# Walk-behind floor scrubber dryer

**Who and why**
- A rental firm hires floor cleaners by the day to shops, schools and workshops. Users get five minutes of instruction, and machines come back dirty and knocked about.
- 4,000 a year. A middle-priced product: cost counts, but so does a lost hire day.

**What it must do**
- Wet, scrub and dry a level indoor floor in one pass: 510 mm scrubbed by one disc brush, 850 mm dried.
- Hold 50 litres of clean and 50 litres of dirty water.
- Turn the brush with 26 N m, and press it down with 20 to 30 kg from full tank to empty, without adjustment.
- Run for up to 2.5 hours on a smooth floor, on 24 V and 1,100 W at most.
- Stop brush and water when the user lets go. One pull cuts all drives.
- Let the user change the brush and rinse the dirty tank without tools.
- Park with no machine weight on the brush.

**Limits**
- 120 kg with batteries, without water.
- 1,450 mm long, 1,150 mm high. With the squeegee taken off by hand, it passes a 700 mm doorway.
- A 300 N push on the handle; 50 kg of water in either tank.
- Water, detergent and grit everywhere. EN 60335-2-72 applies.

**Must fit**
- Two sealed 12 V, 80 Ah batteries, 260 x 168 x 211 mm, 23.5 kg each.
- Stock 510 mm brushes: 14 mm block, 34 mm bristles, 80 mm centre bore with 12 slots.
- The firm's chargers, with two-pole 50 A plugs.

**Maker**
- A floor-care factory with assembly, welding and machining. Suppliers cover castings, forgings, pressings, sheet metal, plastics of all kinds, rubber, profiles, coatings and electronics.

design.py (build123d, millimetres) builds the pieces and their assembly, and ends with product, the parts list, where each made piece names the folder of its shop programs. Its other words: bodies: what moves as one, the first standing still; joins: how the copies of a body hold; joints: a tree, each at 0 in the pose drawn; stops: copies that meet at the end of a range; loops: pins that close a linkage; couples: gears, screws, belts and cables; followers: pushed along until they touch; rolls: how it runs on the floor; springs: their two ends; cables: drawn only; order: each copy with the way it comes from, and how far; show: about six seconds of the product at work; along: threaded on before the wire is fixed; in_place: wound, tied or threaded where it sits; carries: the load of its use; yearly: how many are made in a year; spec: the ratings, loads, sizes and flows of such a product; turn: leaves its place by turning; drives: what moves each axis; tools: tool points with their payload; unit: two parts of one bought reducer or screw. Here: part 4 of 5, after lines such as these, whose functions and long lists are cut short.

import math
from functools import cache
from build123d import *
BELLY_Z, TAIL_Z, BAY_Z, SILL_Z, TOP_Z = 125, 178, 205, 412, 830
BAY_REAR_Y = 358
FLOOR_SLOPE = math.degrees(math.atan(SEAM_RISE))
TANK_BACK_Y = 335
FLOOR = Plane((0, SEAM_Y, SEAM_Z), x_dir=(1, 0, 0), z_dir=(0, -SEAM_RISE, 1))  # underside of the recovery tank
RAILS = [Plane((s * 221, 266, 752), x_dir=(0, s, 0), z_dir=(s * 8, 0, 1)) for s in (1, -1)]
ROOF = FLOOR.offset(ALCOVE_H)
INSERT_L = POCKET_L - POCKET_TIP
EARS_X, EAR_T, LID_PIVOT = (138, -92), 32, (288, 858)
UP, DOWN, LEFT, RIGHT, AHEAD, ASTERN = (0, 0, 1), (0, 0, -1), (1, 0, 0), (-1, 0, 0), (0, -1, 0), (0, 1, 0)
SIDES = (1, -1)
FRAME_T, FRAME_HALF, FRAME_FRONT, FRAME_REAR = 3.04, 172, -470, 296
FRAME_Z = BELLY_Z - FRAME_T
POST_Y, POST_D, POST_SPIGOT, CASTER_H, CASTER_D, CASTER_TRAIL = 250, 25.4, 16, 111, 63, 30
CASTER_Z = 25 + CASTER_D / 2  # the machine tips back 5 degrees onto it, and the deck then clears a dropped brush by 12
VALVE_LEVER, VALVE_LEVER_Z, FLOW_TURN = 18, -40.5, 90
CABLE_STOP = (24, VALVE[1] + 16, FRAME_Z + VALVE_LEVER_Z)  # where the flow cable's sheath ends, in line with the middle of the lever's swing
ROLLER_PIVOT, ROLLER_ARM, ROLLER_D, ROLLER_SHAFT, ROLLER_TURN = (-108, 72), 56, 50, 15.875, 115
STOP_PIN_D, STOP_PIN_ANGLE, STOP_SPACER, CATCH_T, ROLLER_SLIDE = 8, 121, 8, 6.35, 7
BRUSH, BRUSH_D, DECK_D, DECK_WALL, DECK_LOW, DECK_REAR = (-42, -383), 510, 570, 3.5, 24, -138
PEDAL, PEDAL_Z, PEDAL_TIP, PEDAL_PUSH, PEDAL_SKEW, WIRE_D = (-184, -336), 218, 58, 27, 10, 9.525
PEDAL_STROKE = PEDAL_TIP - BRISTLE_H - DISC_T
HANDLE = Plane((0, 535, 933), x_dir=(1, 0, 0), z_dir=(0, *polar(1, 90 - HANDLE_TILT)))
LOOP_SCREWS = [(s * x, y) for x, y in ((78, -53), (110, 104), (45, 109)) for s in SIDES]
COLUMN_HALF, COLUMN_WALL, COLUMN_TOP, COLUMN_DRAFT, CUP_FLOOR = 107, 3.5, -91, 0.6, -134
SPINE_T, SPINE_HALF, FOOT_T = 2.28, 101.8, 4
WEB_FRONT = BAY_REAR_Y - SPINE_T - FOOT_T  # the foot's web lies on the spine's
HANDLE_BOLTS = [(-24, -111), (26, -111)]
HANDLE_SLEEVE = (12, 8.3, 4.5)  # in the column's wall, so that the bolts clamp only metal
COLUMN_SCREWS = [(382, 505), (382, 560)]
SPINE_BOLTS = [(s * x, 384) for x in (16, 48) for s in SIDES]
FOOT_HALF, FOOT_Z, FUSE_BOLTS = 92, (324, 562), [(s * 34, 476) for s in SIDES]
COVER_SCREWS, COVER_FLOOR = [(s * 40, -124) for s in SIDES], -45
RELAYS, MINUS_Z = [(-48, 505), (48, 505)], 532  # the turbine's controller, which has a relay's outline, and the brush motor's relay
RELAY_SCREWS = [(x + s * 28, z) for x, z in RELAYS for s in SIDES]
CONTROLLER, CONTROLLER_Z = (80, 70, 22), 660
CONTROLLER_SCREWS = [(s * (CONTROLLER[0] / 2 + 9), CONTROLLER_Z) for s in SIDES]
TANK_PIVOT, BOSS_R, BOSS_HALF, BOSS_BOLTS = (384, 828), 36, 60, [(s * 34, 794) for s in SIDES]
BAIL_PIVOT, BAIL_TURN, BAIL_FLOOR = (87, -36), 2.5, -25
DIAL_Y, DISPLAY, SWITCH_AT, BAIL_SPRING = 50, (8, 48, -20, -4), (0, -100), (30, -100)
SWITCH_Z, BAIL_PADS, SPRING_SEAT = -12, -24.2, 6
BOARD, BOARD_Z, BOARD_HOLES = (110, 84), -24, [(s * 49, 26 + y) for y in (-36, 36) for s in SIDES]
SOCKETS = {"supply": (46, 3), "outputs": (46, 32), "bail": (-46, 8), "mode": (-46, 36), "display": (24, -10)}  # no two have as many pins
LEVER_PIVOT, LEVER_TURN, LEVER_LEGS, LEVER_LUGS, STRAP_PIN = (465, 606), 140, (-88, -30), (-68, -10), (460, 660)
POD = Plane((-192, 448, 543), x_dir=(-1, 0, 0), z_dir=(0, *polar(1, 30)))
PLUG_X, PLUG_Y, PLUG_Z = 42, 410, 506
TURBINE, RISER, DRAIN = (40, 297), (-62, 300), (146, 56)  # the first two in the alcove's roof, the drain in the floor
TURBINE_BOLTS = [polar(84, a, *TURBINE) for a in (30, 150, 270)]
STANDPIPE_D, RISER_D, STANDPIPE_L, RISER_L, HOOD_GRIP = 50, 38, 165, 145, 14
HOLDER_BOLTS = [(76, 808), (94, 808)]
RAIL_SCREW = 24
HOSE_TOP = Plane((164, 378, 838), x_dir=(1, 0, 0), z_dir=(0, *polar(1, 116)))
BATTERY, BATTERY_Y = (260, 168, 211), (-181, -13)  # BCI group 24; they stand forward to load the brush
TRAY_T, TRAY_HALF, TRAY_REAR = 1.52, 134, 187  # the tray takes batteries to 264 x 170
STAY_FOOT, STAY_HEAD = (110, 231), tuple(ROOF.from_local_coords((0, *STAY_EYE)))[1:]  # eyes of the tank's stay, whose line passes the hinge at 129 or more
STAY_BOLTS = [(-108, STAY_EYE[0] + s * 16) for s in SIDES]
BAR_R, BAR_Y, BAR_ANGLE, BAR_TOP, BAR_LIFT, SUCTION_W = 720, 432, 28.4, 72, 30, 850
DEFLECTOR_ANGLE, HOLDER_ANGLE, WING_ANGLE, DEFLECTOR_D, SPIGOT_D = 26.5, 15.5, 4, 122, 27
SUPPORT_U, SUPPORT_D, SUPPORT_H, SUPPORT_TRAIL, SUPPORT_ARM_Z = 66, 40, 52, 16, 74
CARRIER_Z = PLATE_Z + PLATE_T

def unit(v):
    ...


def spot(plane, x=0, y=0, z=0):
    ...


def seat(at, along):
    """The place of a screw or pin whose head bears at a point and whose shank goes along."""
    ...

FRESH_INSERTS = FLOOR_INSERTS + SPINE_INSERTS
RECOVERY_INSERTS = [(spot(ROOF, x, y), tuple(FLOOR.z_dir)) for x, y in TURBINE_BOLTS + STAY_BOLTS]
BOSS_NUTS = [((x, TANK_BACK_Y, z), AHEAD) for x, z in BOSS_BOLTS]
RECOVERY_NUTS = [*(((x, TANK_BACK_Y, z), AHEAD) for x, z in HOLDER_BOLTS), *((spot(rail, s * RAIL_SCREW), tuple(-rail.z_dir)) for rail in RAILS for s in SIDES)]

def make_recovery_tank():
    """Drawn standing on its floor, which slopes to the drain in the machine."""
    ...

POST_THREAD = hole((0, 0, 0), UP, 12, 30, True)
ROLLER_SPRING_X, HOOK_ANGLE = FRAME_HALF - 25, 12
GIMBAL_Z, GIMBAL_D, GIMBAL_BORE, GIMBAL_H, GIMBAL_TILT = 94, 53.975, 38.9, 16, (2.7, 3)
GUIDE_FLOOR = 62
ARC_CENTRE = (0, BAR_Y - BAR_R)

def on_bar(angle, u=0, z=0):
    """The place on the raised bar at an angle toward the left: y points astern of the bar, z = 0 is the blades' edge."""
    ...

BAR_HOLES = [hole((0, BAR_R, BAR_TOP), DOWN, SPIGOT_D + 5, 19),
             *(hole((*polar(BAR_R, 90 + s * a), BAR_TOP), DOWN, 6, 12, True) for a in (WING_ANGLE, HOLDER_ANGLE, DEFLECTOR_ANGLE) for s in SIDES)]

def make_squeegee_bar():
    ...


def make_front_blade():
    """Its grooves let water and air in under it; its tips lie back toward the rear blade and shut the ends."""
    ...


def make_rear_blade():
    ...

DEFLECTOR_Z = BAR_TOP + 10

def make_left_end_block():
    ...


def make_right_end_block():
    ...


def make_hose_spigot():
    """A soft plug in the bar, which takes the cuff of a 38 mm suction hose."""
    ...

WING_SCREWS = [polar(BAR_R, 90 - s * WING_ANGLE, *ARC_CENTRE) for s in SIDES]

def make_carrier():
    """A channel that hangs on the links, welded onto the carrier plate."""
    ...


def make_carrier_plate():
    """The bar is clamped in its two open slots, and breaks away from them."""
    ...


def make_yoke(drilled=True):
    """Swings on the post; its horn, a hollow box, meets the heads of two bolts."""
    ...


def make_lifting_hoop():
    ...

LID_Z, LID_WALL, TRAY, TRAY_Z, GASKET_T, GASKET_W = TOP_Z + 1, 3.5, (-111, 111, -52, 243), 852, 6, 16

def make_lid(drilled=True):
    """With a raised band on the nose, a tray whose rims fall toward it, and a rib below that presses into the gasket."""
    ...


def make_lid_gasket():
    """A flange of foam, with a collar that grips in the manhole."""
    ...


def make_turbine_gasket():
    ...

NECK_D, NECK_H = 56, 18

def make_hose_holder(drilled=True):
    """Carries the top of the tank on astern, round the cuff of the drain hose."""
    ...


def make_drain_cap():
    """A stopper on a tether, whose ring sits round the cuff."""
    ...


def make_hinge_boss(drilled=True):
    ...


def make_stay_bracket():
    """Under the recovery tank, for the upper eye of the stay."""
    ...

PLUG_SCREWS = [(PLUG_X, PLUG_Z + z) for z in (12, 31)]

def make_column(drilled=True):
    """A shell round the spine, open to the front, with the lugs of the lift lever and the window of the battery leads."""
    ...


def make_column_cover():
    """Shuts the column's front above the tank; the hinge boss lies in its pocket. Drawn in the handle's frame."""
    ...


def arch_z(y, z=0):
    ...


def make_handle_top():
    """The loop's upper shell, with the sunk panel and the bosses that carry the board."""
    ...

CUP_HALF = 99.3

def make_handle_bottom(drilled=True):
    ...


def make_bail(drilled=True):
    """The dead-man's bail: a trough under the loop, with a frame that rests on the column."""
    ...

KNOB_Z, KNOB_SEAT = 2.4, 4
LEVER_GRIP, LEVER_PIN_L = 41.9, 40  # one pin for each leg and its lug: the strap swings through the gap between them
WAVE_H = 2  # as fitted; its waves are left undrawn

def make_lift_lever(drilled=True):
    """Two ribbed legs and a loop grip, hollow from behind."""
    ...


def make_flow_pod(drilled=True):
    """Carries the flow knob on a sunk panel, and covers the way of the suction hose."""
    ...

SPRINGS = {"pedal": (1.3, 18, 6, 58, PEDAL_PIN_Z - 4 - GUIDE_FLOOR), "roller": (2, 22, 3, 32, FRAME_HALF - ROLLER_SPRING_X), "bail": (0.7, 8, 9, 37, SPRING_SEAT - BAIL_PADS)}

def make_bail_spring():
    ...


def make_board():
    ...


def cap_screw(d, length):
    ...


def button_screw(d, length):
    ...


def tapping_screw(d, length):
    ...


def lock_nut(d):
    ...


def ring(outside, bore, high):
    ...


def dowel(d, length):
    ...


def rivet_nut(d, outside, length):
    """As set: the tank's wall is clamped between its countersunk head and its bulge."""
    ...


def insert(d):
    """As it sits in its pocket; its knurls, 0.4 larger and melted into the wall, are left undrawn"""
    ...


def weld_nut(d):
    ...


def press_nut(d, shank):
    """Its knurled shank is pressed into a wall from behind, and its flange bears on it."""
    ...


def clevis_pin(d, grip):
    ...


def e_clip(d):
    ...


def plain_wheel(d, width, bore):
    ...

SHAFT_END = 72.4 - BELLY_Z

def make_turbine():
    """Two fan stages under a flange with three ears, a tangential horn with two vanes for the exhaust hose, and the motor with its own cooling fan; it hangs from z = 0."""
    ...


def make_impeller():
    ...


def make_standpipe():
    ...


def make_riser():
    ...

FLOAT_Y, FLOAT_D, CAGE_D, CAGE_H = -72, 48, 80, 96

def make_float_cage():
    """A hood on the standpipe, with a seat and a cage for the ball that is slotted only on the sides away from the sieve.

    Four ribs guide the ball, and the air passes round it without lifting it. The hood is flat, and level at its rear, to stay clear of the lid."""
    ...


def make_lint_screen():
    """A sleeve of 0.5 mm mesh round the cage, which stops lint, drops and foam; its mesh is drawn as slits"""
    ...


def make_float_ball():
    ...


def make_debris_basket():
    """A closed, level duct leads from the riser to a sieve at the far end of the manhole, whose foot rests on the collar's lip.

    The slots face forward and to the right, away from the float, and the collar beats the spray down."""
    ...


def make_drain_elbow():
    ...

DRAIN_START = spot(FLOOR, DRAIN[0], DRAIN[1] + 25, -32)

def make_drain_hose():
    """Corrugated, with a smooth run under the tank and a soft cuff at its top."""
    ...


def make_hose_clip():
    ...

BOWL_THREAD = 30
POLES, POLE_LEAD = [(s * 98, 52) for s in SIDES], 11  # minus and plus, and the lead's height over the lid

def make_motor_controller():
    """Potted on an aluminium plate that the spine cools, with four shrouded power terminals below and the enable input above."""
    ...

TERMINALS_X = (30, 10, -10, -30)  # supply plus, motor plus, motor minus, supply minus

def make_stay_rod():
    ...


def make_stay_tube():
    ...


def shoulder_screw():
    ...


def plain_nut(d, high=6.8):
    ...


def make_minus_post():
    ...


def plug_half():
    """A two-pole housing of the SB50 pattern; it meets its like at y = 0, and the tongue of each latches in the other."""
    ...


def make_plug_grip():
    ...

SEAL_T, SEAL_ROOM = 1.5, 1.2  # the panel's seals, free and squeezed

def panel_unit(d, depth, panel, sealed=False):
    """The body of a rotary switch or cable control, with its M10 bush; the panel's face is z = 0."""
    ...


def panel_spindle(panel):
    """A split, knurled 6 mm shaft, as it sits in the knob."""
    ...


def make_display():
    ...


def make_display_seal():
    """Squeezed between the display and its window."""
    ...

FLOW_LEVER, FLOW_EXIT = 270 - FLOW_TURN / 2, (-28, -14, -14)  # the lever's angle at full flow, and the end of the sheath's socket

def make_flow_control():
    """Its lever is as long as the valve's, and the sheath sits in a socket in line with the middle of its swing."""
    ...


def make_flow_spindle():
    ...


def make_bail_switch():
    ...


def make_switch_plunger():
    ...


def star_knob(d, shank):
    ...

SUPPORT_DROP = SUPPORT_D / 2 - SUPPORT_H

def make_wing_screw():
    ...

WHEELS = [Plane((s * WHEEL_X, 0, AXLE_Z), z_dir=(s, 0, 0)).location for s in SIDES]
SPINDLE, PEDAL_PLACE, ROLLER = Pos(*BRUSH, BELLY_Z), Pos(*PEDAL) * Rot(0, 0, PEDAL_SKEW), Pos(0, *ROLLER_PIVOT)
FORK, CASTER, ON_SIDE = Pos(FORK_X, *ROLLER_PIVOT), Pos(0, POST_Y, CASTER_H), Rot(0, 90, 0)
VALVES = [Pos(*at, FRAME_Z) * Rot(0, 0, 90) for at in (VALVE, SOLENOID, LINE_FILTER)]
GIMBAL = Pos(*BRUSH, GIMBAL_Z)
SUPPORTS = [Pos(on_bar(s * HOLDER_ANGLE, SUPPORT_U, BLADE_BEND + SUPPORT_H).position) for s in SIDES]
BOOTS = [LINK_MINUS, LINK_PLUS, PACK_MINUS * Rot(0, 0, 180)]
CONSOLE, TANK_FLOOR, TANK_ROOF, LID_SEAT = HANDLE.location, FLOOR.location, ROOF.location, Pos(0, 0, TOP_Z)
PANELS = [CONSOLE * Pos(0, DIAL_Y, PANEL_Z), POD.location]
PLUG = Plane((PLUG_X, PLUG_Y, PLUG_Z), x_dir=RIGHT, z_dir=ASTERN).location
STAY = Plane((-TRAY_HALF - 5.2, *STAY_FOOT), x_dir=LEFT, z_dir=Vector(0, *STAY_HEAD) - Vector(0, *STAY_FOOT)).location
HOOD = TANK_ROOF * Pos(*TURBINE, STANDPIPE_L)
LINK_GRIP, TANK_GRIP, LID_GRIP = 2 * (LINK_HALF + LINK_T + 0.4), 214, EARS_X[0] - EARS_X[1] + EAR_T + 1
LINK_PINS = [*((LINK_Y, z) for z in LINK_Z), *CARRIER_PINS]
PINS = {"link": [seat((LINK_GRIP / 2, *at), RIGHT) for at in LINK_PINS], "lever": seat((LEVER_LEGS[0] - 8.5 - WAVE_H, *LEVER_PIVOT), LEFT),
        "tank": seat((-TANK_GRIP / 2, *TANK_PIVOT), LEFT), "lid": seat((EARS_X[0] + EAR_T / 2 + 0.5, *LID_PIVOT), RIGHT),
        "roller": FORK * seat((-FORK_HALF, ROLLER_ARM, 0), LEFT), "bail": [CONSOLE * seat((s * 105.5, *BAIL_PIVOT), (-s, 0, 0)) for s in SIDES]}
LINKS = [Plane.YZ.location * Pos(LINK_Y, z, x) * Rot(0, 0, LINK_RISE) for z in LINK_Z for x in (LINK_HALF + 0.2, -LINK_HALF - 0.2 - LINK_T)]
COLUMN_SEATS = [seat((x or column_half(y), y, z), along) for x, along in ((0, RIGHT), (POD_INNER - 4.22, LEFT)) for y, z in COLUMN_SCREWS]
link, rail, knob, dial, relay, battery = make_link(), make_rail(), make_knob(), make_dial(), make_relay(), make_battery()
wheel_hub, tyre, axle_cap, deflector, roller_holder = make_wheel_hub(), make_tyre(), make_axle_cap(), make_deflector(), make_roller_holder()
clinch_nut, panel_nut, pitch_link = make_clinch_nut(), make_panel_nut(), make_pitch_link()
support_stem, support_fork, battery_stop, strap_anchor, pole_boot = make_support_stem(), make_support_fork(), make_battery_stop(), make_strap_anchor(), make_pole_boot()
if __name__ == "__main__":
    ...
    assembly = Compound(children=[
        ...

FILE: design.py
        *[seat((x, WEB_FRONT - 3, z), ASTERN) * button_screw(5, 20) for x, z in FUSE_BOLTS],  # Block screw
        *[seat((x, BAY_REAR_Y, z), AHEAD) * lock_nut(5) for x, z in FUSE_BOLTS],  # Block nut
        STAY * make_stay_rod(),  # Stay rod-1
        STAY * make_stay_tube(),  # Stay tube-1
        TANK_ROOF * make_stay_bracket(),  # Stay bracket-1
        *[TANK_ROOF * seat((*at, -SPINE_T), UP) * cap_screw(6, 12) for at in STAY_BOLTS],  # Bracket bolt
        *[seat((-TRAY_HALF, *at), LEFT) * shoulder_screw() for at in (STAY_FOOT, STAY_HEAD)],  # Stay screw
        *[seat((t - TRAY_HALF, *at), RIGHT) * weld_nut(6) for t, at in ((TRAY_T, STAY_FOOT), (SPINE_T, STAY_HEAD))],  # Stay nut
        *[seat((x, WEB_FRONT, z), ASTERN) * ring(16, 8.4, 1.6) for x, z in SPINE_BOLTS],  # Spine washer
        *[seat((x, WEB_FRONT - 1.6, z), ASTERN) * cap_screw(8, 16) for x, z in SPINE_BOLTS],  # Spine bolt
        *[seat((s * (SPINE_HALF - SPINE_T), *at), (s, 0, 0)) * clinch_nut for s in SIDES for at in COLUMN_SCREWS],  # Clinch nut
        Pos(RELAYS[1][0], BAY_REAR_Y, RELAYS[1][1]) * Rot(-90, 0, 180) * relay,  # Relay-1
        Pos(RELAYS[0][0], BAY_REAR_Y, RELAYS[0][1]) * Rot(-90, 0, 180) * relay,  # Turbine controller-1
        *[seat((x, WEB_FRONT, z), ASTERN) * button_screw(5, 20) for x, z in RELAY_SCREWS],  # Relay screw
        *[seat((x, BAY_REAR_Y + 3, z), AHEAD) * lock_nut(5) for x, z in RELAY_SCREWS],  # Relay nut
        Pos(0, BAY_REAR_Y, CONTROLLER_Z) * Rot(-90, 0, 180) * make_motor_controller(),  # Motor controller-1
        *[seat((x, BAY_REAR_Y - SPINE_T, z), ASTERN) * button_screw(5, 16) for x, z in CONTROLLER_SCREWS],  # Controller screw
        *[seat((x, BAY_REAR_Y + 3, z), AHEAD) * lock_nut(5) for x, z in CONTROLLER_SCREWS],  # Controller nut
        seat((0, BAY_REAR_Y, MINUS_Z), AHEAD) * make_minus_post(),  # Minus post-1
        seat((0, WEB_FRONT, MINUS_Z), ASTERN) * button_screw(5, 12),  # Post screw-1
        Pos() * make_column(),  # Column-1
        Pos() * make_flow_pod(),  # Flow pod-1
        *[at * button_screw(5, 16) for at in COLUMN_SEATS],  # Column screw
        PLUG * plug_half(),  # Machine plug-1
        *[seat((x, PLUG_Y + 16, z), AHEAD) * tapping_screw(3.5, 25) for x, z in PLUG_SCREWS],  # Plug screw
        PLUG * Rot(0, 0, 180) * plug_half(),  # Battery plug-1
        PLUG * Rot(0, 0, 180) * make_plug_grip(),  # Plug grip-1
        *[seat((x, PLUG_Y + 16, 2 * PLUG_Z - z), AHEAD) * tapping_screw(3.5, 13) for x, z in PLUG_SCREWS],  # Grip screw
        CONSOLE * make_column_cover(),  # Column cover-1
        *[CONSOLE * seat((x, COVER_FLOOR - 3, z), ASTERN) * button_screw(5, 16) for x, z in COVER_SCREWS],  # Cover screw
        *[CONSOLE * seat((x, COVER_FLOOR + 3.44, z), AHEAD) * press_nut(5, 2.8) for x, z in COVER_SCREWS],  # Cover nut
        CONSOLE * make_handle_bottom(),  # Handle bottom-1
        *[CONSOLE * seat((s * SPINE_HALF, *at), (-s, 0, 0)) * ring(*HANDLE_SLEEVE) for s in SIDES for at in HANDLE_BOLTS],  # Handle sleeve
        *[CONSOLE * seat((s * (SPINE_HALF + HANDLE_SLEEVE[2]), *at), (-s, 0, 0)) * button_screw(8, 20) for s in SIDES for at in HANDLE_BOLTS],  # Handle bolt
        *[CONSOLE * seat((s * (CUP_HALF - 3.2), *at), (s, 0, 0)) * press_nut(8, 3.4) for s in SIDES for at in HANDLE_BOLTS],  # Handle nut
        CONSOLE * make_handle_top(),  # Handle top-1
        *[CONSOLE * seat((x, y, arch_z(y) - 5.5), UP) * tapping_screw(4.2, 13) for x, y in LOOP_SCREWS],  # Loop screw
        CONSOLE * Pos(0, 0, BOARD_Z) * make_board(),  # Control board-1
        *[CONSOLE * seat((*at, BOARD_Z), UP) * tapping_screw(2.9, 9.5) for at in BOARD_HOLES],  # Board screw
        CONSOLE * make_display(),  # Display-1
        CONSOLE * make_display_seal(),  # Display seal-1
        PANELS[0] * panel_unit(26, 14, 3, True),  # Mode switch-1
        PANELS[0] * Pos(0, 0, -3 - SEAL_ROOM) * ring(19, 15, SEAL_T),  # Switch seal-1
        PANELS[0] * panel_spindle(3),  # Mode spindle-1
        PANELS[1] * make_flow_control(),  # Flow control-1
        PANELS[1] * make_flow_spindle(),  # Flow spindle-1
        *[at * Rot(0, 0, 180 * k) * dial for k, at in enumerate(PANELS, 1)],  # Dial
        *[at * Pos(0, 0, 1.6) * panel_nut for at in PANELS],  # Panel nut
        *[at * Pos(0, 0, KNOB_Z) * knob for at in PANELS],  # Knob
        CONSOLE * make_bail(),  # Bail-1
        *[at * clevis_pin(6, 8.8) for at in PINS["bail"]],  # Bail pin
        *[at * Pos(0, 0, -9.52) * e_clip(6) for at in PINS["bail"]],  # Bail clip
        CONSOLE * Pos(*BAIL_SPRING, BAIL_PADS) * make_bail_spring(),  # Bail spring-1
        CONSOLE * Pos(*SWITCH_AT, SWITCH_Z) * make_bail_switch(),  # Bail switch-1
        CONSOLE * Pos(*SWITCH_AT, SWITCH_Z) * make_switch_plunger(),  # Switch plunger-1
        Pos() * make_lift_lever(),  # Lift lever-1
        PINS["lever"] * clevis_pin(8, LEVER_GRIP),  # Lever pin-1
        PINS["lever"] * Pos(0, 0, -WAVE_H) * ring(12, 8.5, WAVE_H),  # Lever washer-1
        PINS["lever"] * Pos(0, 0, -LEVER_GRIP - 0.72) * e_clip(8),  # Lever clip-1
        Pos(LEVER_LEGS[1] - 8.3, *LEVER_PIVOT) * ON_SIDE * dowel(8, LEVER_PIN_L),  # Lug pin-1
        Pos(LEVER_LEGS[0] - 8.5, *STRAP_PIN) * ON_SIDE * dowel(6, 75),  # Strap pin-1
        Rot(FLOOR_SLOPE, 0, 0) * make_recovery_tank(),  # Recovery tank-1
        *[seat(*at) * insert(6) for at in RECOVERY_INSERTS],  # Insert M6
        *[seat(*at) * rivet_nut(6, 9, 17) for at in RECOVERY_NUTS],  # Rivet nut M6
        Pos() * make_hinge_boss(),  # Hinge boss-1

        *[seat((x, TANK_BACK_Y + 4.25, z), AHEAD) * button_screw(8, 20) for x, z in BOSS_BOLTS],  # Boss bolt
        PINS["tank"] * clevis_pin(10, TANK_GRIP),  # Tank pin-1
        PINS["tank"] * Pos(0, 0, -TANK_GRIP - 1.02) * e_clip(10),  # Tank clip-1
        *[seat((s * (BOSS_HALF + 0.3), *TANK_PIVOT), (-s, 0, 0)) * ring(16, 10.2, 39) for s in SIDES],  # Hinge spacer
        LID_SEAT * make_lid_gasket(),  # Lid gasket-1
        Pos() * make_lid(),  # Lid-1
        *[seat((x - s * (EAR_T / 2 - 0.2), *LID_PIVOT), (s, 0, 0)) * ring(14, 8.2, 6) for x, s in zip(EARS_X, SIDES)],  # Lid spacer
        PINS["lid"] * clevis_pin(8, LID_GRIP),  # Lid pin-1
        PINS["lid"] * Pos(0, 0, -LID_GRIP - 0.72) * e_clip(8),  # Lid clip-1
        *[at.location * Rot(0, 0, 180 * k) * rail for k, at in enumerate(RAILS)],  # Rail
        *[at.location * Pos(s * RAIL_SCREW, 0, 4) * button_screw(6, 16) for at, s in zip(RAILS, SIDES)],  # Rail screw
        *[at.location * Pos(s * RAIL_SCREW) * ring(8, 6.3, 4) for at, s in zip(RAILS, SIDES)],  # Rail sleeve
        *[at.location * Pos(-s * RAIL_SCREW, 0, 0.4) * cap_screw(6, 12) for at, s in zip(RAILS, SIDES)],  # Rail stop screw
        TANK_ROOF * Pos(*TURBINE) * make_turbine(),  # Turbine-1
        TANK_ROOF * Pos(*TURBINE) * make_impeller(),  # Impeller-1
        TANK_ROOF * Pos(*TURBINE, -GASKET_T) * make_turbine_gasket(),  # Turbine gasket-1
        *[TANK_ROOF * seat((*at, -12), UP) * cap_screw(6, 20) for at in TURBINE_BOLTS],  # Turbine bolt
        TANK_ROOF * Pos(*TURBINE) * make_standpipe(),  # Standpipe-1
        HOOD * Pos(0, 0, -HOOD_GRIP) * ring(STANDPIPE_D + 5.6, STANDPIPE_D - 1, HOOD_GRIP),  # Cage sleeve-1
        TANK_ROOF * Pos(*RISER, RISER_L - HOOD_GRIP) * ring(RISER_D + 5.6, RISER_D - 1, HOOD_GRIP),  # Basket sleeve-1
        HOOD * make_float_cage(),  # Float cage-1
        HOOD * Pos(0, FLOAT_Y) * make_lint_screen(),  # Lint screen-1
        HOOD * Pos(0, FLOAT_Y, FLOAT_D / 2 - CAGE_H) * make_float_ball(),  # Float ball-1
        TANK_ROOF * Pos(*RISER) * make_riser(),  # Riser-1
        TANK_ROOF * Pos(*RISER, RISER_L) * make_debris_basket(),  # Debris basket-1
        TANK_FLOOR * Pos(*DRAIN) * make_drain_elbow(),  # Drain elbow-1
        Pos() * make_drain_hose(),  # Drain hose-1
        Plane(DRAIN_START, x_dir=LEFT, z_dir=FLOOR.y_dir).offset(8).location * make_hose_clip(),  # Hose clip-1
        HOSE_TOP.location * Rot(0, 0, -25) * make_drain_cap(),  # Drain cap-1
        Pos() * make_hose_holder(),  # Hose holder-1
        *[seat((x, TANK_BACK_Y + 3.9, z), AHEAD) * button_screw(6, 16) for x, z in HOLDER_BOLTS],  # Holder screw
        *[seat((x, TANK_BACK_Y, z), AHEAD) * ring(8, 6.3, 3.9) for x, z in HOLDER_BOLTS],  # Holder sleeve
        Pos(0, POST_Y) * make_yoke(),  # Yoke-1
        *[at * link for at in LINKS[:2]],  # Link
        *[at * pitch_link for at in LINKS[2:]],  # Pitch link
        *[at * clevis_pin(8, LINK_GRIP) for at in PINS["link"]],  # Link pin
        *[at * Pos(0, 0, -LINK_GRIP - 0.72) * e_clip(8) for at in PINS["link"]],  # Link clip
        Pos() * make_carrier(),  # Carrier-1
        Pos() * make_carrier_plate(),  # Carrier plate-1
        Pos() * make_lifting_hoop(),  # Lifting hoop-1
        Pos(*ARC_CENTRE, BAR_LIFT) * make_squeegee_bar(),  # Squeegee bar-1
        Pos(*ARC_CENTRE, BAR_LIFT) * make_front_blade(),  # Front blade-1
        Pos(*ARC_CENTRE, BAR_LIFT) * make_rear_blade(),  # Rear blade-1
        *[Pos(*at, CARRIER_Z) * make_wing_screw() for at in WING_SCREWS],  # Wing screw
        on_bar(0, 0, BAR_TOP) * make_hose_spigot(),  # Hose spigot-1
        on_bar(DEFLECTOR_ANGLE) * make_left_end_block(),  # Left end block-1
        on_bar(-DEFLECTOR_ANGLE) * make_right_end_block(),  # Right end block-1
        *[on_bar(s * DEFLECTOR_ANGLE, 0, DEFLECTOR_Z) * deflector for s in SIDES],  # Deflector
        *[on_bar(s * DEFLECTOR_ANGLE, 0, DEFLECTOR_Z + 18) * star_knob(50, 36) for s in SIDES],  # End knob
        *[on_bar(s * HOLDER_ANGLE) * roller_holder for s in SIDES],  # Roller holder
        *[on_bar(s * HOLDER_ANGLE, 0, 94) * star_knob(40, 30) for s in SIDES],  # Holder knob
        *[at * support_stem for at in SUPPORTS],  # Support stem
        *[at * support_fork for at in SUPPORTS],  # Support fork
        *[at * Pos(0, SUPPORT_TRAIL, SUPPORT_DROP) * ON_SIDE * plain_wheel(SUPPORT_D, 17.6, 6.2) for at in SUPPORTS],  # Support roller
        *[on_bar(s * HOLDER_ANGLE, SUPPORT_U, z) * plain_nut(8, 4) for z in (SUPPORT_ARM_Z - 7, SUPPORT_ARM_Z) for s in SIDES],  # Support nut
    ])


# ================================================================ product
def made(name, material, finish, **more):
    return {name: {"folder": name.lower().replace(" ", "_"), "material": material, "finish": finish, **more}}


def bought(what, *names, **more):
    return {name: {"bought": what, **more} for name in names}


def thread(d, start, end, male=False):
    return {"male": male, "d": d, "pitch": {5: 0.8, 6: 1, 8: 1.25, 10: 0.75, 12: 1.75, BOWL_THREAD: 2, NECK_D: 3}[d], "from": start, "to": end}


def tapped(holes):
    return [thread(h["d"], h["at"], tuple(Vector(h["at"]) + Vector(h["along"]) * (h["depth"] - 3))) for h in holes if h["tapped"]]


def copies(name, count, first=1):
    return [f"{name}-{k}" for k in range(first, first + count)]


def ones(*names):
    return [f"{name}-1" for name in names]


def joint(name, on, moves, at, axis=LEFT, span=None, kind="hinge", **more):
    return {"name": name, "type": kind, "on": on, "moves": moves, "at": tuple(at), "axis": tuple(axis), **({"range": span} if span else {}), **more}


def put(names, way, travel=40, **more):
    return {"put": names if isinstance(names, list) else [names], "from": tuple(way), "travel": travel, **more}


def led(name, *path):
    return {"put": name if isinstance(name, list) else [name], "path": [tuple(move) for move in path]}


def group(name, first, *steps):
    return {"group": name, "steps": [{"put": first if isinstance(first, list) else [first]}, *steps]}


def pinned(name, place, length, number=1):
    """A clevis pin, and its clip pushed on from the side."""
    return [put(f"{name} pin-{number}", place.z_axis.direction, length + 10), put(f"{name} clip-{number}", -place.x_axis.direction, 12)]


def lead(d, finish, start, *way):
    """A cable, hose or strap: the way in which it leaves, its points with the name of each body before them, and the way in which it arrives."""
    body, stops = "frame", []
    for item in way[:-1]:
        if isinstance(item, str):
            body = item
        else:
            stops.append((body, Vector(item)))
    runs = [unit(b - a) for (_, a), (_, b) in zip(stops, stops[1:])]
    ways = [Vector(start), *(a + b for a, b in zip(runs, runs[1:])), Vector(way[-1])]
    return {"d": d, "finish": finish, "through": [[body, tuple(at), tuple(unit(along))] for (body, at), along in zip(stops, ways)]}


def beside(points, x=0, y=0, z=0):
    return [tuple(Vector(p) + Vector(x, y, z)) for p in points]


def socket(name, pin=0):
    return SOCKETS[name][0], SOCKETS[name][1] + pin, BOARD_Z + 1.6


def in_handle(*points):
    return [spot(HANDLE, *p) for p in points]


GREY, BLACK, YELLOW, RED, AMBER, ZINC, POWDER = "#66686a plastic", "#242526 plastic", "#f5e11a plastic", "#c0182b plastic", "#c9ab6b plastic", "zinc steel", "black paint"
STEEL, STRONG_STEEL, STAINLESS = "mild steel S235", "case-hardening steel 16MnCr5", "stainless steel 304"
FLOAT_UNIT, BASKET_UNIT = "float shut-off with stainless lint screen and EPDM sleeve for a 50 mm pipe", "debris basket with EPDM sleeve for a 38 mm pipe"
STAY_UNIT, RUBBER = "self-locking telescopic stay, ratchet 1500 N with release, lowering brake 300 N, 410 to 700 mm", {"finish": "black rubber", "material": "rubber"}
A2 = {"finish": "stainless steel"}  # screws that are splashed
H_UP, H_BACK, F_UP = HANDLE.z_dir, HANDLE.y_dir, FLOOR.z_dir
GEARMOTOR, TURBINE_UNIT = "DC motor 24 V 650 W, self-ventilated, with thermal cut-out, plug and planetary gearbox 15:1, 180 rpm", "two-stage tangential bypass suction turbine motor 24 V 400 W with freewheel diode"
BRUSH_UNIT, SUPPORT_UNIT = "disc brush 510 mm, medium: PP tufts stapled into a foamed PP block with a star centre", "swivel caster 40 mm, 25 kg, M8 stem"
FILTER_UNIT = "line filter with 13 mm barbs, clear bowl and 0.3 mm mesh"
STRAP_UNIT, DISPLAY_UNIT = "battery strap 2500 N, webbing 38 wide, with cam buckle and sewn-on steel anchors", "snap-in LCD module 5 V for charge and hours, front IP65 with EPDM seal"
CASTER_UNIT, METERING, PLUG_UNIT = "swivel caster 63 mm, 80 kg, M12 stem", "metering plug valve with 13 mm barbs", "two-pole battery connector SB50, 50 A, with grip"
MODE_SWITCH, FLOW_CONTROL, MICROSWITCH = "rotary switch IP67 with EPDM panel seal, 2 poles, 4 positions with detents, 24 V 2 A", "rotary push-pull cable control with friction brake", "plunger microswitch 24 V 1 A"
BUSH = [thread(10, (0, 0, 0), (0, 0, 6), True)]
FRESH_COUNT, RECOVERY_COUNT = len(FRESH_INSERTS), len(RECOVERY_INSERTS)
TANK_RIVETS = copies("Rivet nut M8", len(BOSS_NUTS)) + copies("Rivet nut M6", len(RECOVERY_NUTS))
LIFT, MODE_TURN, TANK_TURN, LID_TURN, SWING, FLOAT_RISE = 18, 90, 70, 127, 30, 56.1
BAY_RUN = [(-16, 357, 443), (-45, 305, 426), (-118, 274, 406), (-166, 240, 386), (-162, 130, 380), (-150, -225, 385), (-126, -282, 392), (-76, -286, 400), (BRUSH[0], -314, 404)]
COLUMN_RUN = [*in_handle((70, 14, -22), (50, 6, -70), (0, 0, CUP_FLOOR + 10), (0, 0, CUP_FLOOR - 2)), (0, 432, 800), (0, 415, 720), (0, 394, 620)]
FLOW_RUN = [spot(POD, *FLOW_EXIT), (-142, 414, 516), (-146, 358, 498), (-120, 345, 450), (-112, 398, 410), (-112, 396, 310), (-84, 335, 185), (-76, 240, 128), (-62, 170, 96), (-42, 96, 82), (-10, *CABLE_STOP[1:])]
TERMINALS = [(x, BAY_REAR_Y + CONTROLLER[2] / 2, CONTROLLER_Z - CONTROLLER[1] / 2 - 8) for x in TERMINALS_X]
ENABLE = (0, TERMINALS[0][1], CONTROLLER_Z + CONTROLLER[1] / 2 + 8)
LUGS = [tuple((at * Pos(0, -5, POLE_LEAD)).position) for at in BOOTS]

product = {
    "name": "Walk-behind scrubber dryer",
    "yearly": 4000,
    "pieces": {
        **made("Fresh tank", "HDPE", GREY), **made("Recovery tank", "HDPE", GREY), **made("Standpipe", "HDPE", BLACK), **made("Riser", "HDPE", BLACK),
        **made("Exhaust pipe", "HDPE", BLACK), **made("Baffle wall", "foam", "black rubber"), **made("Battery stop", STEEL, POWDER), **made("Cable bracket", STEEL, POWDER), **made("Ballast", STEEL, POWDER), **made("Roller catch", STEEL, POWDER),
        **made("Hub boss", STEEL, ZINC), **made("Gimbal ring", "phosphor bronze", "bronze"), **made("Motor baffle", "foam", "black rubber"), **made("Carrier plate", STEEL, ZINC),
        **made("Fill neck", "HDPE", GREY), **made("Fill cap", "PP", YELLOW), **made("Lid", "PP", BLACK), **made("Rail", "PP", GREY),
        **made("Lid gasket", "foam", "black rubber"), **made("Turbine gasket", "foam", "black rubber"), **made("Hose holder", "PP", GREY),
        **made("Hinge boss", "PA6-GF30", GREY), **made("Subframe", STEEL, POWDER), **made("Axle", STEEL, POWDER), **made("Post", STEEL, POWDER, threads=tapped([POST_THREAD])),
        **made("Wheel hub", "PA6-GF30", BLACK), **made("Tyre", "rubber NR", "#7e8081 plastic"),
        **made("Spine foot", STEEL, POWDER), **made("Stay bracket", STEEL, ZINC), **made("Roller sleeve", STEEL, ZINC),
        **made("Roller shaft", STRONG_STEEL, ZINC), **made("Roller hook", STRONG_STEEL, ZINC), **made("Roller fork", STEEL, ZINC), **made("Roller spring", STAINLESS, "stainless steel"),
        **made("Deck", "PP", BLACK), **made("Drive hub", "PA6-GF30", BLACK), **made("Pedal guide", "PA6-GF30", BLACK),
        **made("Pedal stem", STRONG_STEEL, ZINC), **made("Pedal tread", STRONG_STEEL, ZINC), **made("Pedal spring", STAINLESS, "stainless steel"),
        **made("Battery tray", STEEL, POWDER), **made("Spine", STEEL, POWDER), **made("Column", "PP", GREY), **made("Column cover", "PP", GREY), **made("Flow pod", "PP", GREY),
        **made("Handle top", "PP", BLACK), **made("Handle bottom", "PP", BLACK), **made("Bail", "PA6-GF30", YELLOW), **made("Bail spring", STAINLESS, "stainless steel"),
        **made("Knob", "PP", BLACK), **made("Dial", "ABS", YELLOW), **made("Lift lever", "PA6-GF30", YELLOW), **made("Control board", "FR4", "green plastic"),
        **made("Yoke", "PA6-GF30", BLACK), **made("Link", STEEL, ZINC), **made("Carrier", STEEL, ZINC), **made("Lifting hoop", STAINLESS, "stainless steel", flexible=True),
        **made("Squeegee bar", "aluminium 6063-T6", "aluminium", threads=tapped(BAR_HOLES)), **made("Front blade", "rubber NR", AMBER), **made("Rear blade", "rubber NR", AMBER),
        **made("Hose spigot", "TPE", BLACK), **made("Left end block", "PP", BLACK), **made("Right end block", "PP", BLACK), **made("Deflector", "PP", BLACK), **made("Roller holder", "PA6-GF30", BLACK),
        **bought("closed-end rivet nut M8 with a sealed countersunk head, knurled, stainless", "Rivet nut M8", finish="stainless steel", grams=9, set=True, threads=[thread(8, (0, 0, 0), (0, 0, -19.5))]),
        **bought("heat-set insert M8 x 10 for soft plastics, knurled, stainless", "Insert M8", finish="stainless steel", grams=8, threads=[thread(8, (0, 0, 0), (0, 0, -INSERT_L))]),
        **bought("heat-set insert M6 x 10 for soft plastics, knurled, stainless", "Insert M6", finish="stainless steel", grams=6, threads=[thread(6, (0, 0, 0), (0, 0, -INSERT_L))]),
        **bought("weld nut DIN 929 M8", "Motor nut", finish=POWDER, material=STEEL, grams=6, threads=[thread(8, (0, 0, 0), (0, 0, 6.5))]),
        **bought("weld nut DIN 929 M6", "Stay nut", finish=ZINC, grams=3, threads=[thread(6, (0, 0, 0), (0, 0, 5))]),
        **bought("flanged press-in nut M8 for plastics, knurled", "Handle nut", finish="brass", grams=6, threads=[thread(8, (0, 0, -3.4), (0, 0, 8))]),
        **bought("flanged press-in nut M5 for plastics, knurled", "Cover nut", finish="brass", grams=2, threads=[thread(5, (0, 0, -2.8), (0, 0, 5))]),
        **bought("steel spacer 18 x 8.4 x 80", "Tie spacer", finish=ZINC, grams=125), **bought("turnbuckle M6 with 8 mm eyes and lock nuts, 90 to 102 mm", "Pitch link", finish=ZINC, grams=52),
        **bought(FILTER_UNIT, "Line filter", finish=BLACK, grams=45, threads=[thread(BOWL_THREAD, (0, 0, -34), (0, 0, -44), True)]),
        **bought(FILTER_UNIT, "Filter bowl", finish="clear", grams=22, threads=[thread(BOWL_THREAD, (0, 0, -34), (0, 0, -46))]),
        **bought("closed-end rivet nut M6 with a sealed countersunk head, knurled, stainless", "Rivet nut M6", finish="stainless steel", grams=5, set=True, threads=[thread(6, (0, 0, 0), (0, 0, -15.5))]),
        **bought(GEARMOTOR, "Gearmotor", finish=POWDER, grams=5600),
        **bought(GEARMOTOR, "Output shaft", finish="steel", grams=620, threads=[thread(8, (0, 0, SHAFT_END), (0, 0, SHAFT_END + 22))]), **bought(GEARMOTOR, "Armature", finish="copper", grams=2600),
        **bought(TURBINE_UNIT, "Turbine", finish=ZINC, grams=1500), **bought(TURBINE_UNIT, "Impeller", finish="aluminium", grams=600),
        **bought("sealed lead battery 12 V 80 Ah, group 24", "Battery", finish=BLACK, grams=23500, threads=[thread(6, (*at, BATTERY[2] + 8), (*at, BATTERY[2] - 8)) for at in POLES]),
        **bought(STRAP_UNIT, "Battery strap", finish=BLACK, material="fabric", grams=55), **bought(STRAP_UNIT, "Strap buckle", finish=ZINC, grams=70), **bought(STRAP_UNIT, "Strap anchor", finish=ZINC, grams=48),
        **bought("EPDM battery terminal boot", "Pole boot", grams=11, **RUBBER), **bought("EPDM boot for a terminal fuse", "Fuse boot", finish=RED, material="rubber", grams=18),
        **bought("DC motor controller 24 V 40 A, potted IP67, with soft start, 60 A current limit, freewheel diode and 24 V enable input", "Motor controller", finish=BLACK, grams=220),
        **bought("cable adjuster M6 x 22 for a 5 mm sheath", "Cable adjuster", finish="brass", grams=6, threads=[thread(6, (0, 0, 0), (0, 0, -22), True)]),
        **bought("battery terminal fuse 60 A 32 V", "Fuse", finish=RED, grams=40), **bought("sealed power relay 24 V 80 A, IP67", "Relay", finish=BLACK, grams=140),
        **bought("sealed solid-state motor controller 24 V 40 A, IP67, high-side, with pulse input, in a relay's outline", "Turbine controller", finish=BLACK, grams=140),
        **bought("insulated terminal post M6, 100 A", "Minus post", finish=RED, grams=22, threads=[thread(5, (0, 0, 0), (0, 0, 12))]),
        **bought("two-pole battery connector SB50, 50 A", "Machine plug", finish=RED, grams=35), **bought(PLUG_UNIT, "Battery plug", finish=RED, grams=35), **bought(PLUG_UNIT, "Plug grip", finish=YELLOW, grams=14),
        **bought(MODE_SWITCH, "Mode switch", finish=BLACK, grams=18, threads=BUSH), **bought(MODE_SWITCH, "Mode spindle", finish="steel", grams=6),
        **bought(FLOW_CONTROL, "Flow control", finish=BLACK, grams=30, threads=BUSH), **bought(FLOW_CONTROL, "Flow spindle", finish="steel", grams=6),
        **bought("panel nut M10 x 0.75", "Panel nut", finish=ZINC, grams=2, threads=[thread(10, (0, 0, 0), (0, 0, 2.5))]),
        **bought(MICROSWITCH, "Bail switch", finish=BLACK, grams=2), **bought(MICROSWITCH, "Switch plunger", finish=RED, grams=0.2),
        **bought(DISPLAY_UNIT, "Display", finish="#7d8a7c plastic", grams=10), **bought(DISPLAY_UNIT, "Display seal", grams=0.5, **RUBBER), **bought(MODE_SWITCH, "Switch seal", grams=0.2, **RUBBER),
        **bought(METERING, "Metering valve", finish=BLACK, grams=50), **bought(METERING, "Valve plug", finish="white plastic", grams=6),
        **bought("solenoid valve 24 V 8 W with 13 mm barbs", "Solenoid valve", finish=BLACK, grams=150), **bought("tank strainer with elbow, 20 mm", "Strainer", finish="white plastic", grams=15),
        **bought("snap-in elbow nozzle with 13 mm barb", "Water nozzle", finish=BLACK, material="PP", grams=6), **bought("blanking plug 18 mm", "Port plug", finish=BLACK, material="TPE", grams=4),
        **bought("level tube 8 mm with push-in elbows", "Level tube", finish="#e6e2cf plastic", grams=10), **bought(BASKET_UNIT, "Debris basket", finish=YELLOW, grams=110),
        **bought(BASKET_UNIT, "Basket sleeve", grams=9, **RUBBER), **bought(FLOAT_UNIT, "Cage sleeve", grams=13, **RUBBER), **bought("EPDM edge trim", "Edge trim", grams=4, **RUBBER),
        **bought("EPDM tank grommet 26 x 20", "Strainer grommet", grams=4, **RUBBER), **bought("EPDM tank grommet 12 x 8", "Gauge grommet", grams=1, **RUBBER),
        **bought("EPDM pipe grommet 44 x 38", "Exhaust grommet", grams=17, **RUBBER), **bought("steel spacer 13 x 8.4 x 8", "Stop spacer", finish=ZINC, grams=5),
        **bought(STAY_UNIT, "Stay tube", finish=POWDER, grams=280), **bought(STAY_UNIT, "Stay rod", finish="chrome", grams=240),
        **bought("shoulder screw 8 x 10, M6", "Stay screw", finish=ZINC, grams=11, threads=[thread(6, (0, 0, 0), (0, 0, -11), True)]),
        **bought("sealed three-way blade fuse block 32 V, IP67, with gasketed cover, fuses 40 A, 25 A and 3 A", "Fuse block", finish=BLACK, grams=45),
        **bought("stainless spacer sleeve 8 x 6.3 x 4", "Rail sleeve", "Holder sleeve", finish="stainless steel", grams=0.6), **bought("spacer sleeve 12 x 8.3 x 4.5", "Handle sleeve", finish=ZINC, grams=2),
        **bought(FLOAT_UNIT, "Float cage", finish=BLACK, grams=90), **bought(FLOAT_UNIT, "Float ball", finish="white plastic", grams=10), **bought(FLOAT_UNIT, "Lint screen", finish="stainless steel", grams=25),
        **bought("spin-weld neck M56 x 3, HDPE", "Filter neck", finish=GREY, material="HDPE", grams=16, threads=[thread(NECK_D, (0, 0, 3), (0, 0, NECK_H), True)]),
        **bought("screw cap M56 x 3 with EPDM seal", "Filter cap", finish=GREY, material="PP", grams=38, threads=[thread(NECK_D, (0, 0, 4), (0, 0, NECK_H))]),
        **bought("spin-weld elbow 38 mm, HDPE", "Drain elbow", finish=BLACK, material="HDPE", grams=35), **bought("corrugated drain hose 38 mm with cuffs", "Drain hose", finish=BLACK, material="TPE", grams=320),
        **bought("worm-drive hose clip 32-50, stainless", "Hose clip", finish="stainless steel", grams=18),
        **bought("tethered stopper for the drain hose's cuff", "Drain cap", finish=YELLOW, material="TPE", grams=20),
        **bought(BRUSH_UNIT, "Brush disc", finish=BLACK, material="PP", grams=1700), **bought(BRUSH_UNIT, "Bristles", finish=RED, material="PP", grams=750),
        **bought(CASTER_UNIT, "Caster stem", finish=ZINC, grams=125, threads=[thread(12, (0, 0, 0), (0, 0, 24), True)]),
        **bought(CASTER_UNIT, "Caster fork", finish=ZINC, grams=170), **bought(CASTER_UNIT, "Caster wheel", finish="#7e8081 plastic", grams=120),
        **bought("nylon roller 50 x 61, bore 8", "Transport roller", finish=BLACK, grams=120), **bought(SUPPORT_UNIT, "Support roller", finish="#7e8081 plastic", grams=22),
        **bought(SUPPORT_UNIT, "Support stem", finish=ZINC, grams=30, threads=[thread(8, (0, 0, 4), (0, 0, 32), True)]), **bought(SUPPORT_UNIT, "Support fork", finish=ZINC, grams=45),
        **bought("push-on axle cap 20 mm", "Axle cap", finish="chrome", grams=12),
        **bought("star knob 50 mm, M6 x 36", "End knob", finish=BLACK, grams=32, threads=[thread(6, (0, 0, 0), (0, 0, -36), True)]),
        **bought("star knob 40 mm, M6 x 30", "Holder knob", finish=BLACK, grams=24, threads=[thread(6, (0, 0, 0), (0, 0, -30), True)]),
        **bought("wing screw M6 x 15", "Wing screw", finish=BLACK, grams=12, threads=[thread(6, (0, 0, 0), (0, 0, -15), True)]),
        **bought("parallel key DIN 6885 6 x 6 x 32", "Key", finish="steel", grams=8), **bought("large washer 8.4 x 30 x 2", "Hub washer", finish=ZINC, grams=10),
        **bought("spacer 16 x 10.2 x 39", "Hinge spacer", finish=BLACK, grams=5), **bought("spacer 14 x 8.2 x 6", "Lid spacer", finish=BLACK, grams=1),
        **bought("grooved clevis pin 8 x 76", "Link pin", finish=ZINC, grams=32), **bought("grooved clevis pin 8 x 71", "Roller pin", finish=ZINC, grams=31),
        **bought("half-knurled pin 8 x 40, stainless", "Lug pin", finish="stainless steel", grams=16), **bought("grooved clevis pin 8 x 45", "Lever pin", finish=ZINC, grams=20),
        **bought("grooved clevis pin 8 x 266, black stainless steel", "Lid pin", finish="blackened steel", grams=107),
        **bought("grooved clevis pin 10 x 217", "Tank pin", finish=ZINC, grams=137), **bought("grooved clevis pin 6 x 12", "Bail pin", finish="blackened steel", grams=4),
        **bought("ISO2338 8x16", "Inner gimbal pin", **A2), **bought("ISO2338 8x20", "Outer gimbal pin", **A2), **bought("ISO4035 M8", "Support nut"), **bought("ISO4035 M6", "Adjuster nut", **A2),
        **bought("BEARING 6004", "Inner ring", "Outer ring"), **bought("DIN6799 5", "Bail clip"), **bought("DIN6799 8", "Tank clip"),
        **bought("DIN6799 6", "Link clip", "Roller clip", "Lever clip", "Lid clip"), **bought("CLINCH M5", "Clinch nut"), **bought("STUD M5x16", "Valve stud"), **bought("STUD M6x18", "Deck stud"),
        **bought("ISO4762 M8x12", "Frame bolt", **A2), **bought("ISO4762 M8x16", "Belly bolt", "Spine bolt", "Strap bolt", **A2), **bought("ISO4762 M8x20", "Hub bolt", **A2), **bought("ISO4762 M8x25", "Motor bolt", **A2),
        **bought("ISO4762 M8x100", "Tie bolt", **A2), **bought("ISO4762 M6x20", "Turbine bolt"),
        **bought("ISO4762 M8x20", "Stop screw"), **bought("ISO4032 M8", "Stop nut"), **bought("ISO4762 M6x12", "Bracket bolt", "Rail stop screw", **A2),
        **bought("ISO7380 M8x20", "Handle bolt", finish=ZINC), **bought("ISO7380 M8x20", "Boss bolt"), **bought("ISO7380 M6x16", "Rail screw", "Holder screw", **A2),
        **bought("ISO7380 M6x12", "Pole screw"), **bought("ISO7380 M5x16", "Guide screw", "Column screw", "Cover screw", "Controller screw"), **bought("ISO7380 M5x20", "Block screw", "Relay screw"), **bought("ISO7380 M5x12", "Post screw"),
        **bought("TAPPING 3.5x25", "Plug screw"), **bought("TAPPING 3.5x13", "Grip screw"), **bought("TAPPING 4.2x13", "Loop screw"), **bought("TAPPING 2.9x9.5", "Board screw"),
        **bought("ISO7040 M5", "Valve nut", "Block nut", "Guide nut", "Relay nut", "Controller nut"), **bought("ISO7040 M6", "Deck nut"), **bought("ISO7040 M8", "Tie nut"),
        **bought("ISO7089 M6", "Deck washer"), **bought("ISO7089 M8", "Belly washer", "Spine washer", **A2), **bought("ISO7089 M10", "Pedal washer"), **bought("ISO7089 M16", "Friction washer"),
        **bought("stainless wave washer 12 x 8.5, crest-to-crest spring, 4.3 free, 25 N/mm", "Lever washer", finish="stainless steel", grams=0.3),
        **bought("slotted spring pin 8 x 40", "Stop pin", finish=ZINC, grams=9), **bought("slotted spring pin 5 x 30", "Spring pin", finish=ZINC, grams=3),
        **bought("slotted spring pin 5 x 22", "Fork pin", "Limit pin", finish=ZINC, grams=2), **bought("slotted spring pin 4 x 28", "Pedal pin", finish=ZINC, grams=2),
        **bought("knurled pin 6 x 75, stainless", "Strap pin", finish="stainless steel", grams=17)},

    "bodies": {
        "frame": [],
        "left wheel": ["Wheel hub-1", "Tyre-1", *copies("Outer ring", 2)], "right wheel": ["Wheel hub-2", "Tyre-2", *copies("Outer ring", 2, 3)],
        "caster": ones("Caster fork"), "caster wheel": ones("Caster wheel"),
        "brush": [*ones("Output shaft", "Key", "Hub boss", "Hub washer", "Hub bolt"), *copies("Inner gimbal pin", 2)], "armature": ones("Armature"),
        "gimbal": ["Gimbal ring-1", *copies("Outer gimbal pin", 2)], "disc": ones("Drive hub", "Brush disc", "Bristles"),
        "pedal": ones("Pedal stem", "Pedal tread", "Pedal pin", "Pedal washer"),
        "roller arm": [*ones("Roller shaft", "Roller hook", "Roller fork", "Roller pin", "Roller clip", "Stop pin", "Spring pin", "Limit pin", "Roller sleeve", "Friction washer"), *copies("Fork pin", 2)],
        "roller": ones("Transport roller"), "valve": ones("Valve plug"), "mode knob": ["Mode spindle-1", "Knob-1"], "flow knob": ["Flow spindle-1", "Knob-2"],
        "bail": ones("Bail"), "plunger": ones("Switch plunger"), "lever": ones("Lift lever", "Strap pin"),
        "tank": [*ones("Recovery tank", "Hinge boss", "Lid gasket", "Lid pin", "Lid clip", "Turbine", "Turbine gasket", "Standpipe", "Float cage", "Riser", "Debris basket", "Drain elbow", "Drain hose",
                       "Hose clip", "Drain cap", "Hose holder"), *TANK_RIVETS, *copies("Insert M6", RECOVERY_COUNT), *copies("Turbine bolt", 3),
                 *(copy for name in ("Boss bolt", "Rail", "Rail screw", "Holder screw", "Lid spacer", "Rail sleeve", "Rail stop screw", "Holder sleeve", "Bracket bolt") for copy in copies(name, 2)),
                 *ones("Cage sleeve", "Lint screen", "Basket sleeve", "Stay bracket"), "Stay screw-2", "Stay nut-2"],
        "stay rod": ones("Stay rod"), "stay tube": ones("Stay tube"),
        "lid": ones("Lid"), "impeller": ones("Impeller"), "float": ones("Float ball"),
        "yoke": ["Yoke-1", *copies("Link pin", 2), *copies("Link clip", 2)], "lower links": copies("Link", 2), "upper links": copies("Pitch link", 2),
        "squeegee": [*ones("Carrier", "Carrier plate", "Lifting hoop", "Squeegee bar", "Front blade", "Rear blade", "Hose spigot", "Left end block", "Right end block"), *copies("Link pin", 2, 3), *copies("Link clip", 2, 3),
                     *(copy for name in ("Wing screw", "End knob", "Roller holder", "Holder knob", "Support stem") for copy in copies(name, 2)), *copies("Support nut", 4)],
        **{f"{side} {name.lower()}": [f"{name}-{k}"] for name in ("Deflector", "Support fork", "Support roller") for k, side in enumerate(("left", "right"), 1)}},
    "joins": [
        *([copy, "Fresh tank-1", "press"] for copy in copies("Insert M8", FRESH_COUNT)),
        *([copy, "Fresh tank-1", "press"] for copy in [*copies("Gauge grommet", 2), *ones("Port plug", "Strainer grommet", "Exhaust grommet")]),
        ["Motor baffle-1", "Gearmotor-1", "press"], ["Baffle wall-1", "Motor baffle-1", "glue"], ["Lint screen-1", "Float cage-1", "press"],
        ["Exhaust pipe-1", "Exhaust grommet-1", "press"], ["Fuse boot-1", "Fuse-1", "press"], *([f"Pole boot-{k}", f"Battery-{n}", "press"] for k, n in enumerate((1, 2, 2), 1)),
        ["Strainer-1", "Strainer grommet-1", "press"], *(["Level tube-1", copy, "press"] for copy in copies("Gauge grommet", 2)),
        *([copy, "Fresh tank-1", "weld"] for copy in ones("Filter neck", "Fill neck")), ["Fill cap-1", "Fill neck-1", "snap"],
        *([copy, "Recovery tank-1", "stake"] for copy in TANK_RIVETS), *([copy, "Recovery tank-1", "press"] for copy in copies("Insert M6", RECOVERY_COUNT)),
        *([copy, "Recovery tank-1", "weld"] for copy in ones("Standpipe", "Riser", "Drain elbow")), ["Lid gasket-1", "Recovery tank-1", "press"],
        *(["Cage sleeve-1", copy, "press"] for copy in ones("Standpipe", "Float cage")), *(["Basket sleeve-1", copy, "press"] for copy in ones("Riser", "Debris basket")),
        ["Drain hose-1", "Drain elbow-1", "press"],
        ["Hose clip-1", "Drain hose-1", "clamp"], ["Drain cap-1", "Drain hose-1", "press"],
        *([copy, "Subframe-1", "weld"] for copy in ones("Axle", "Post", "Roller catch", "Cable bracket", "Ballast") + copies("Motor nut", 4)), *([copy, "Subframe-1", "press"] for copy in copies("Valve stud", 6) + copies("Deck stud", 4)),
        *([copy, "Axle-1", "press"] for copy in copies("Axle cap", 2)), *([f"Tyre-{k}", f"Wheel hub-{k}", "overmould"] for k in (1, 2)),
        *([f"Outer ring-{k}", f"Wheel hub-{(k + 1) // 2}", "press"] for k in range(1, 5)),
        ["Roller hook-1", "Roller shaft-1", "weld"], *([copy, "Roller shaft-1", "press"] for copy in ones("Stop pin", "Spring pin", "Limit pin") + copies("Fork pin", 2)),
        ["Roller fork-1", "Roller sleeve-1", "weld"], *([copy, "Roller sleeve-1", "press"] for copy in copies("Fork pin", 2)), ["Spine foot-1", "Spine-1", "weld"],
        ["Carrier-1", "Carrier plate-1", "weld"], *([copy, "Battery tray-1", "weld"] for copy in ["Stay nut-1", *copies("Battery stop", 4)]), ["Stay nut-2", "Stay bracket-1", "weld"],
        *([copy, "Hub boss-1", "press"] for copy in copies("Inner gimbal pin", 2)), *([copy, "Gimbal ring-1", "press"] for copy in copies("Outer gimbal pin", 2)),
        *([copy, "Handle bottom-1", "press"] for copy in copies("Handle nut", 4) + copies("Cover nut", 2)), ["Lug pin-1", "Column-1", "press"],
        ["Brush disc-1", "Drive hub-1", "snap"], ["Water nozzle-1", "Deck-1", "snap"],
        ["Pedal tread-1", "Pedal stem-1", "weld"], ["Pedal pin-1", "Pedal stem-1", "press"],
        *([copy, "Spine-1", "press"] for copy in copies("Clinch nut", 4)), ["Display-1", "Handle top-1", "snap"], ["Battery plug-1", "Machine plug-1", "snap"],
        ["Knob-1", "Mode spindle-1", "press"], ["Knob-2", "Flow spindle-1", "press"], ["Strap pin-1", "Lift lever-1", "press"],
        ["Lifting hoop-1", "Carrier-1", "snap"], ["Hose spigot-1", "Squeegee bar-1", "press"]],
    "joints": [
        joint("brush", "frame", "brush", (*BRUSH, BELLY_Z), UP), joint("armature", "frame", "armature", (*BRUSH, BELLY_Z + 150), UP),
        joint("gimbal roll", "brush", "gimbal", GIMBAL.position, ASTERN, [-GIMBAL_TILT[0], GIMBAL_TILT[0]]), joint("gimbal pitch", "gimbal", "disc", GIMBAL.position, LEFT, [-GIMBAL_TILT[1], GIMBAL_TILT[1]]),
        *(joint(f"{side} wheel", "frame", f"{side} wheel", at.position) for side, at in zip(("left", "right"), WHEELS)),
        joint("caster swivel", "frame", "caster", CASTER.position, UP), joint("caster wheel", "caster", "caster wheel", (0, POST_Y + CASTER_TRAIL, CASTER_Z)),
        # From the brush's back the pedal goes on for 27, to the end of its guide: the gimbal takes 10.5 at most, and the rest pushes the brush off its barbs; the range ends at the brush
        joint("pedal", "frame", "pedal", (*PEDAL, FRAME_Z), DOWN, [0, PEDAL_STROKE], "slide"),
        # The roller meets the floor at 57 degrees and tips the machine back; it ends 25 degrees past centre with the brush 10 off the floor. The catch locks it at both ends.
        joint("roller arm", "frame", "roller arm", ROLLER.position, RIGHT, {"slide": [-ROLLER_SLIDE, 0], "turn": [0, ROLLER_TURN]}, "turn-slide",
              after={"roller arm.slide": -ROLLER_SLIDE}, holds_by=ones("Stop pin", "Roller catch")),
        joint("roller", "roller arm", "roller", (FORK * Pos(0, ROLLER_ARM)).position),
        joint("mode", "frame", "mode knob", PANELS[0].position, H_UP, [0, MODE_TURN], holds_by=ones("Mode switch", "Mode spindle")),
        joint("flow", "frame", "flow knob", POD.origin, POD.z_dir, [0, FLOW_TURN], holds_by=ones("Flow control", "Flow spindle")),
        joint("valve", "frame", "valve", VALVES[0].position, UP),
        joint("bail", "frame", "bail", spot(HANDLE, 0, *BAIL_PIVOT), RIGHT, [0, BAIL_TURN]),
        joint("plunger", "frame", "plunger", spot(HANDLE, *SWITCH_AT, SWITCH_Z), H_UP, [0, 2], "slide"),
        joint("lever", "frame", "lever", (0, *LEVER_PIVOT), RIGHT, [0, LEVER_TURN], holds_by=ones("Lever washer", "Lift lever")),
        joint("tank", "frame", "tank", (0, *TANK_PIVOT), RIGHT, [0, TANK_TURN], holds_by=ones("Stay tube", "Stay rod")),
        joint("stay", "frame", "stay rod", STAY.position), joint("stay stroke", "stay rod", "stay tube", STAY.position, STAY.z_axis.direction, kind="slide"),
        joint("lid", "tank", "lid", (0, *LID_PIVOT), RIGHT, [0, LID_TURN], holds_by="hand"),
        joint("turbine", "tank", "impeller", spot(ROOF, *TURBINE, -70), F_UP),
        joint("float", "tank", "float", (HOOD * Pos(0, FLOAT_Y, FLOAT_D / 2 - CAGE_H)).position, F_UP, [0, FLOAT_RISE], "slide", holds_by="load"),
        joint("swing", "frame", "yoke", CASTER.position, UP, [-SWING, SWING]),
        joint("lift", "yoke", "lower links", (0, *LINK_PINS[0]), RIGHT), joint("upper links", "yoke", "upper links", (0, *LINK_PINS[1]), RIGHT),
        joint("carrier", "lower links", "squeegee", (0, *LINK_PINS[2])),
        *(joint(f"{side} deflector", "squeegee", f"{side} deflector", on_bar(s * DEFLECTOR_ANGLE, 0, DEFLECTOR_Z).position, UP) for side, s in zip(("left", "right"), SIDES)),
        *(joint(f"{side} support swivel", "squeegee", f"{side} support fork", at.position, UP) for side, at in zip(("left", "right"), SUPPORTS)),
        *(joint(f"{side} support roller", f"{side} support fork", f"{side} support roller", at.position + (0, SUPPORT_TRAIL, SUPPORT_DROP)) for side, at in zip(("left", "right"), SUPPORTS))],
    "stops": [
        *({"joint": name, "at": s * tilt, "between": ones("Gimbal ring", other)} for name, tilt, other in zip(("gimbal roll", "gimbal pitch"), GIMBAL_TILT, ("Hub boss", "Drive hub")) for s in SIDES),
        {"joint": "pedal", "at": 0, "between": ones("Pedal pin", "Deck")}, {"joint": "pedal", "at": PEDAL_STROKE, "between": ones("Pedal stem", "Brush disc")},
        *({"joint": "roller arm.turn", "at": at, "between": ["Stop pin-1", f"Stop screw-{k}"]} for k, at in enumerate((0, ROLLER_TURN), 1)),
        *({"joint": "roller arm.slide", "at": at, "between": ones(pin, "Subframe")} for pin, at in (("Stop pin", 0), ("Limit pin", -ROLLER_SLIDE))),
        {"joint": "bail", "at": 0, "between": ones("Bail", "Column cover")}, {"joint": "bail", "at": BAIL_TURN, "between": ones("Bail", "Handle bottom")},
        {"joint": "lever", "at": 0, "between": ones("Lift lever", "Column")}, {"joint": "tank", "at": 0, "between": ones("Recovery tank", "Fresh tank")},
        *({"joint": "float", "at": at, "between": ones("Float ball", "Float cage")} for at in (0, FLOAT_RISE)),
        *({"joint": "swing", "at": at, "between": ["Yoke-1", f"Frame bolt-{k}"]} for k, at in ((1, -SWING), (2, SWING)))],
    "loops": [{"between": ["upper links", "squeegee"], "at": (0, *LINK_PINS[3]), "axis": LEFT}, {"between": ["stay tube", "tank"], "at": (STAY.position.X, *STAY_HEAD), "axis": LEFT}],
    "couples": [{"follows": "armature", "drive": "brush", "ratio": 15, "between": ones("Armature", "Output shaft"), "unit": True},
                {"follows": "carrier", "drive": "lever", "ratio": LIFT / LEVER_TURN, "cable": True},
                # The cable's sheath stands between the flow control and the adjuster; its wire moves both levers by 25.
                {"follows": "valve", "drive": "flow", "ratio": 1, "cable": True}],
    "followers": [{"joint": "plunger", "between": ones("Switch plunger", "Bail"), "toward": -1}],
    "springs": [{"copy": "Pedal spring-1", "from": ["frame", (*PEDAL, GUIDE_FLOOR)], "to": ["pedal", (*PEDAL, GUIDE_FLOOR + SPRINGS["pedal"][4])]},
                {"copy": "Bail spring-1", "from": ["bail", spot(HANDLE, *BAIL_SPRING, BAIL_PADS)], "to": ["frame", spot(HANDLE, *BAIL_SPRING, SPRING_SEAT)]},
                {"copy": "Roller spring-1", "from": ["roller arm", (ROLLER_SPRING_X, *ROLLER_PIVOT)], "to": ["frame", (FRAME_HALF, *ROLLER_PIVOT)]}],
    "rolls": {"along": AHEAD, "wheels": [["left wheel", "Tyre-1"], ["right wheel", "Tyre-2"]]},
    "drives": [{"joint": "brush", "by": ones("Gearmotor", "Output shaft"), "rated": 26, "peak": 60, "speed": 1080},
               {"joint": "turbine", "by": ones("Turbine", "Impeller"), "rated": 0.2, "peak": 0.5, "speed": 90000}],
    "tools": [{"on": "Fresh tank-1", "at": (0, -120, 330), "payload_kg": 50}],
    # Supply rails
    #   24 V, 46 A: two batteries in series, 60 A fuse, battery plug (pulling it cuts all drives), 10 mm2 to the fuse block and the minus post.
    #   24 V, 1 A: from the block's 3 A fuse and the minus post to the board.
    #   5 V, 30 mA: the board's regulator, for controller and display.
    # Loads and inputs
    #   Brush motor, 27 A: 40 A fuse, Relay-1, motor controller, 6 mm2 along the bay to its plug; it has a thermal cut-out.
    #   The motor controller ramps it up in 0.5 s, holds start and stall to 60 A (58 N m) and takes its freewheeling current. It is enabled after the relay has closed, and drops before it opens.
    #   Turbine, 17 A: 25 A fuse, turbine controller, 2.5 mm2 past the tank's hinge.
    #   The board holds the turbine controller's input on for 400 W, or pulses it for 300 W, as the mode switch asks.
    #   Relay coil, the inputs of both controllers and solenoid valve: one MOSFET each on the board, two-core cables from one eight-pole plug down the column.
    #   Mode switch, bail switch and display: the board's inputs, on plugs inside the handle.
    #   The mode switch's second pole cuts the board's 24 V at "off". The bail switch lies in series with the brush relay's coil, the enable input and the valve,
    #   so letting go stops brush and water without the board's chip, even if the relay has welded.
    # Ring lugs, cable ties and the clips of the water and suction hoses are left undrawn
    "cables": [
        lead(7, "black rubber", ASTERN, LUGS[0], *beside(LUGS[:1], y=44), (-112, sum(BATTERY_Y) / 2, 436), *beside(LUGS[1:2], y=-44), LUGS[1], ASTERN),
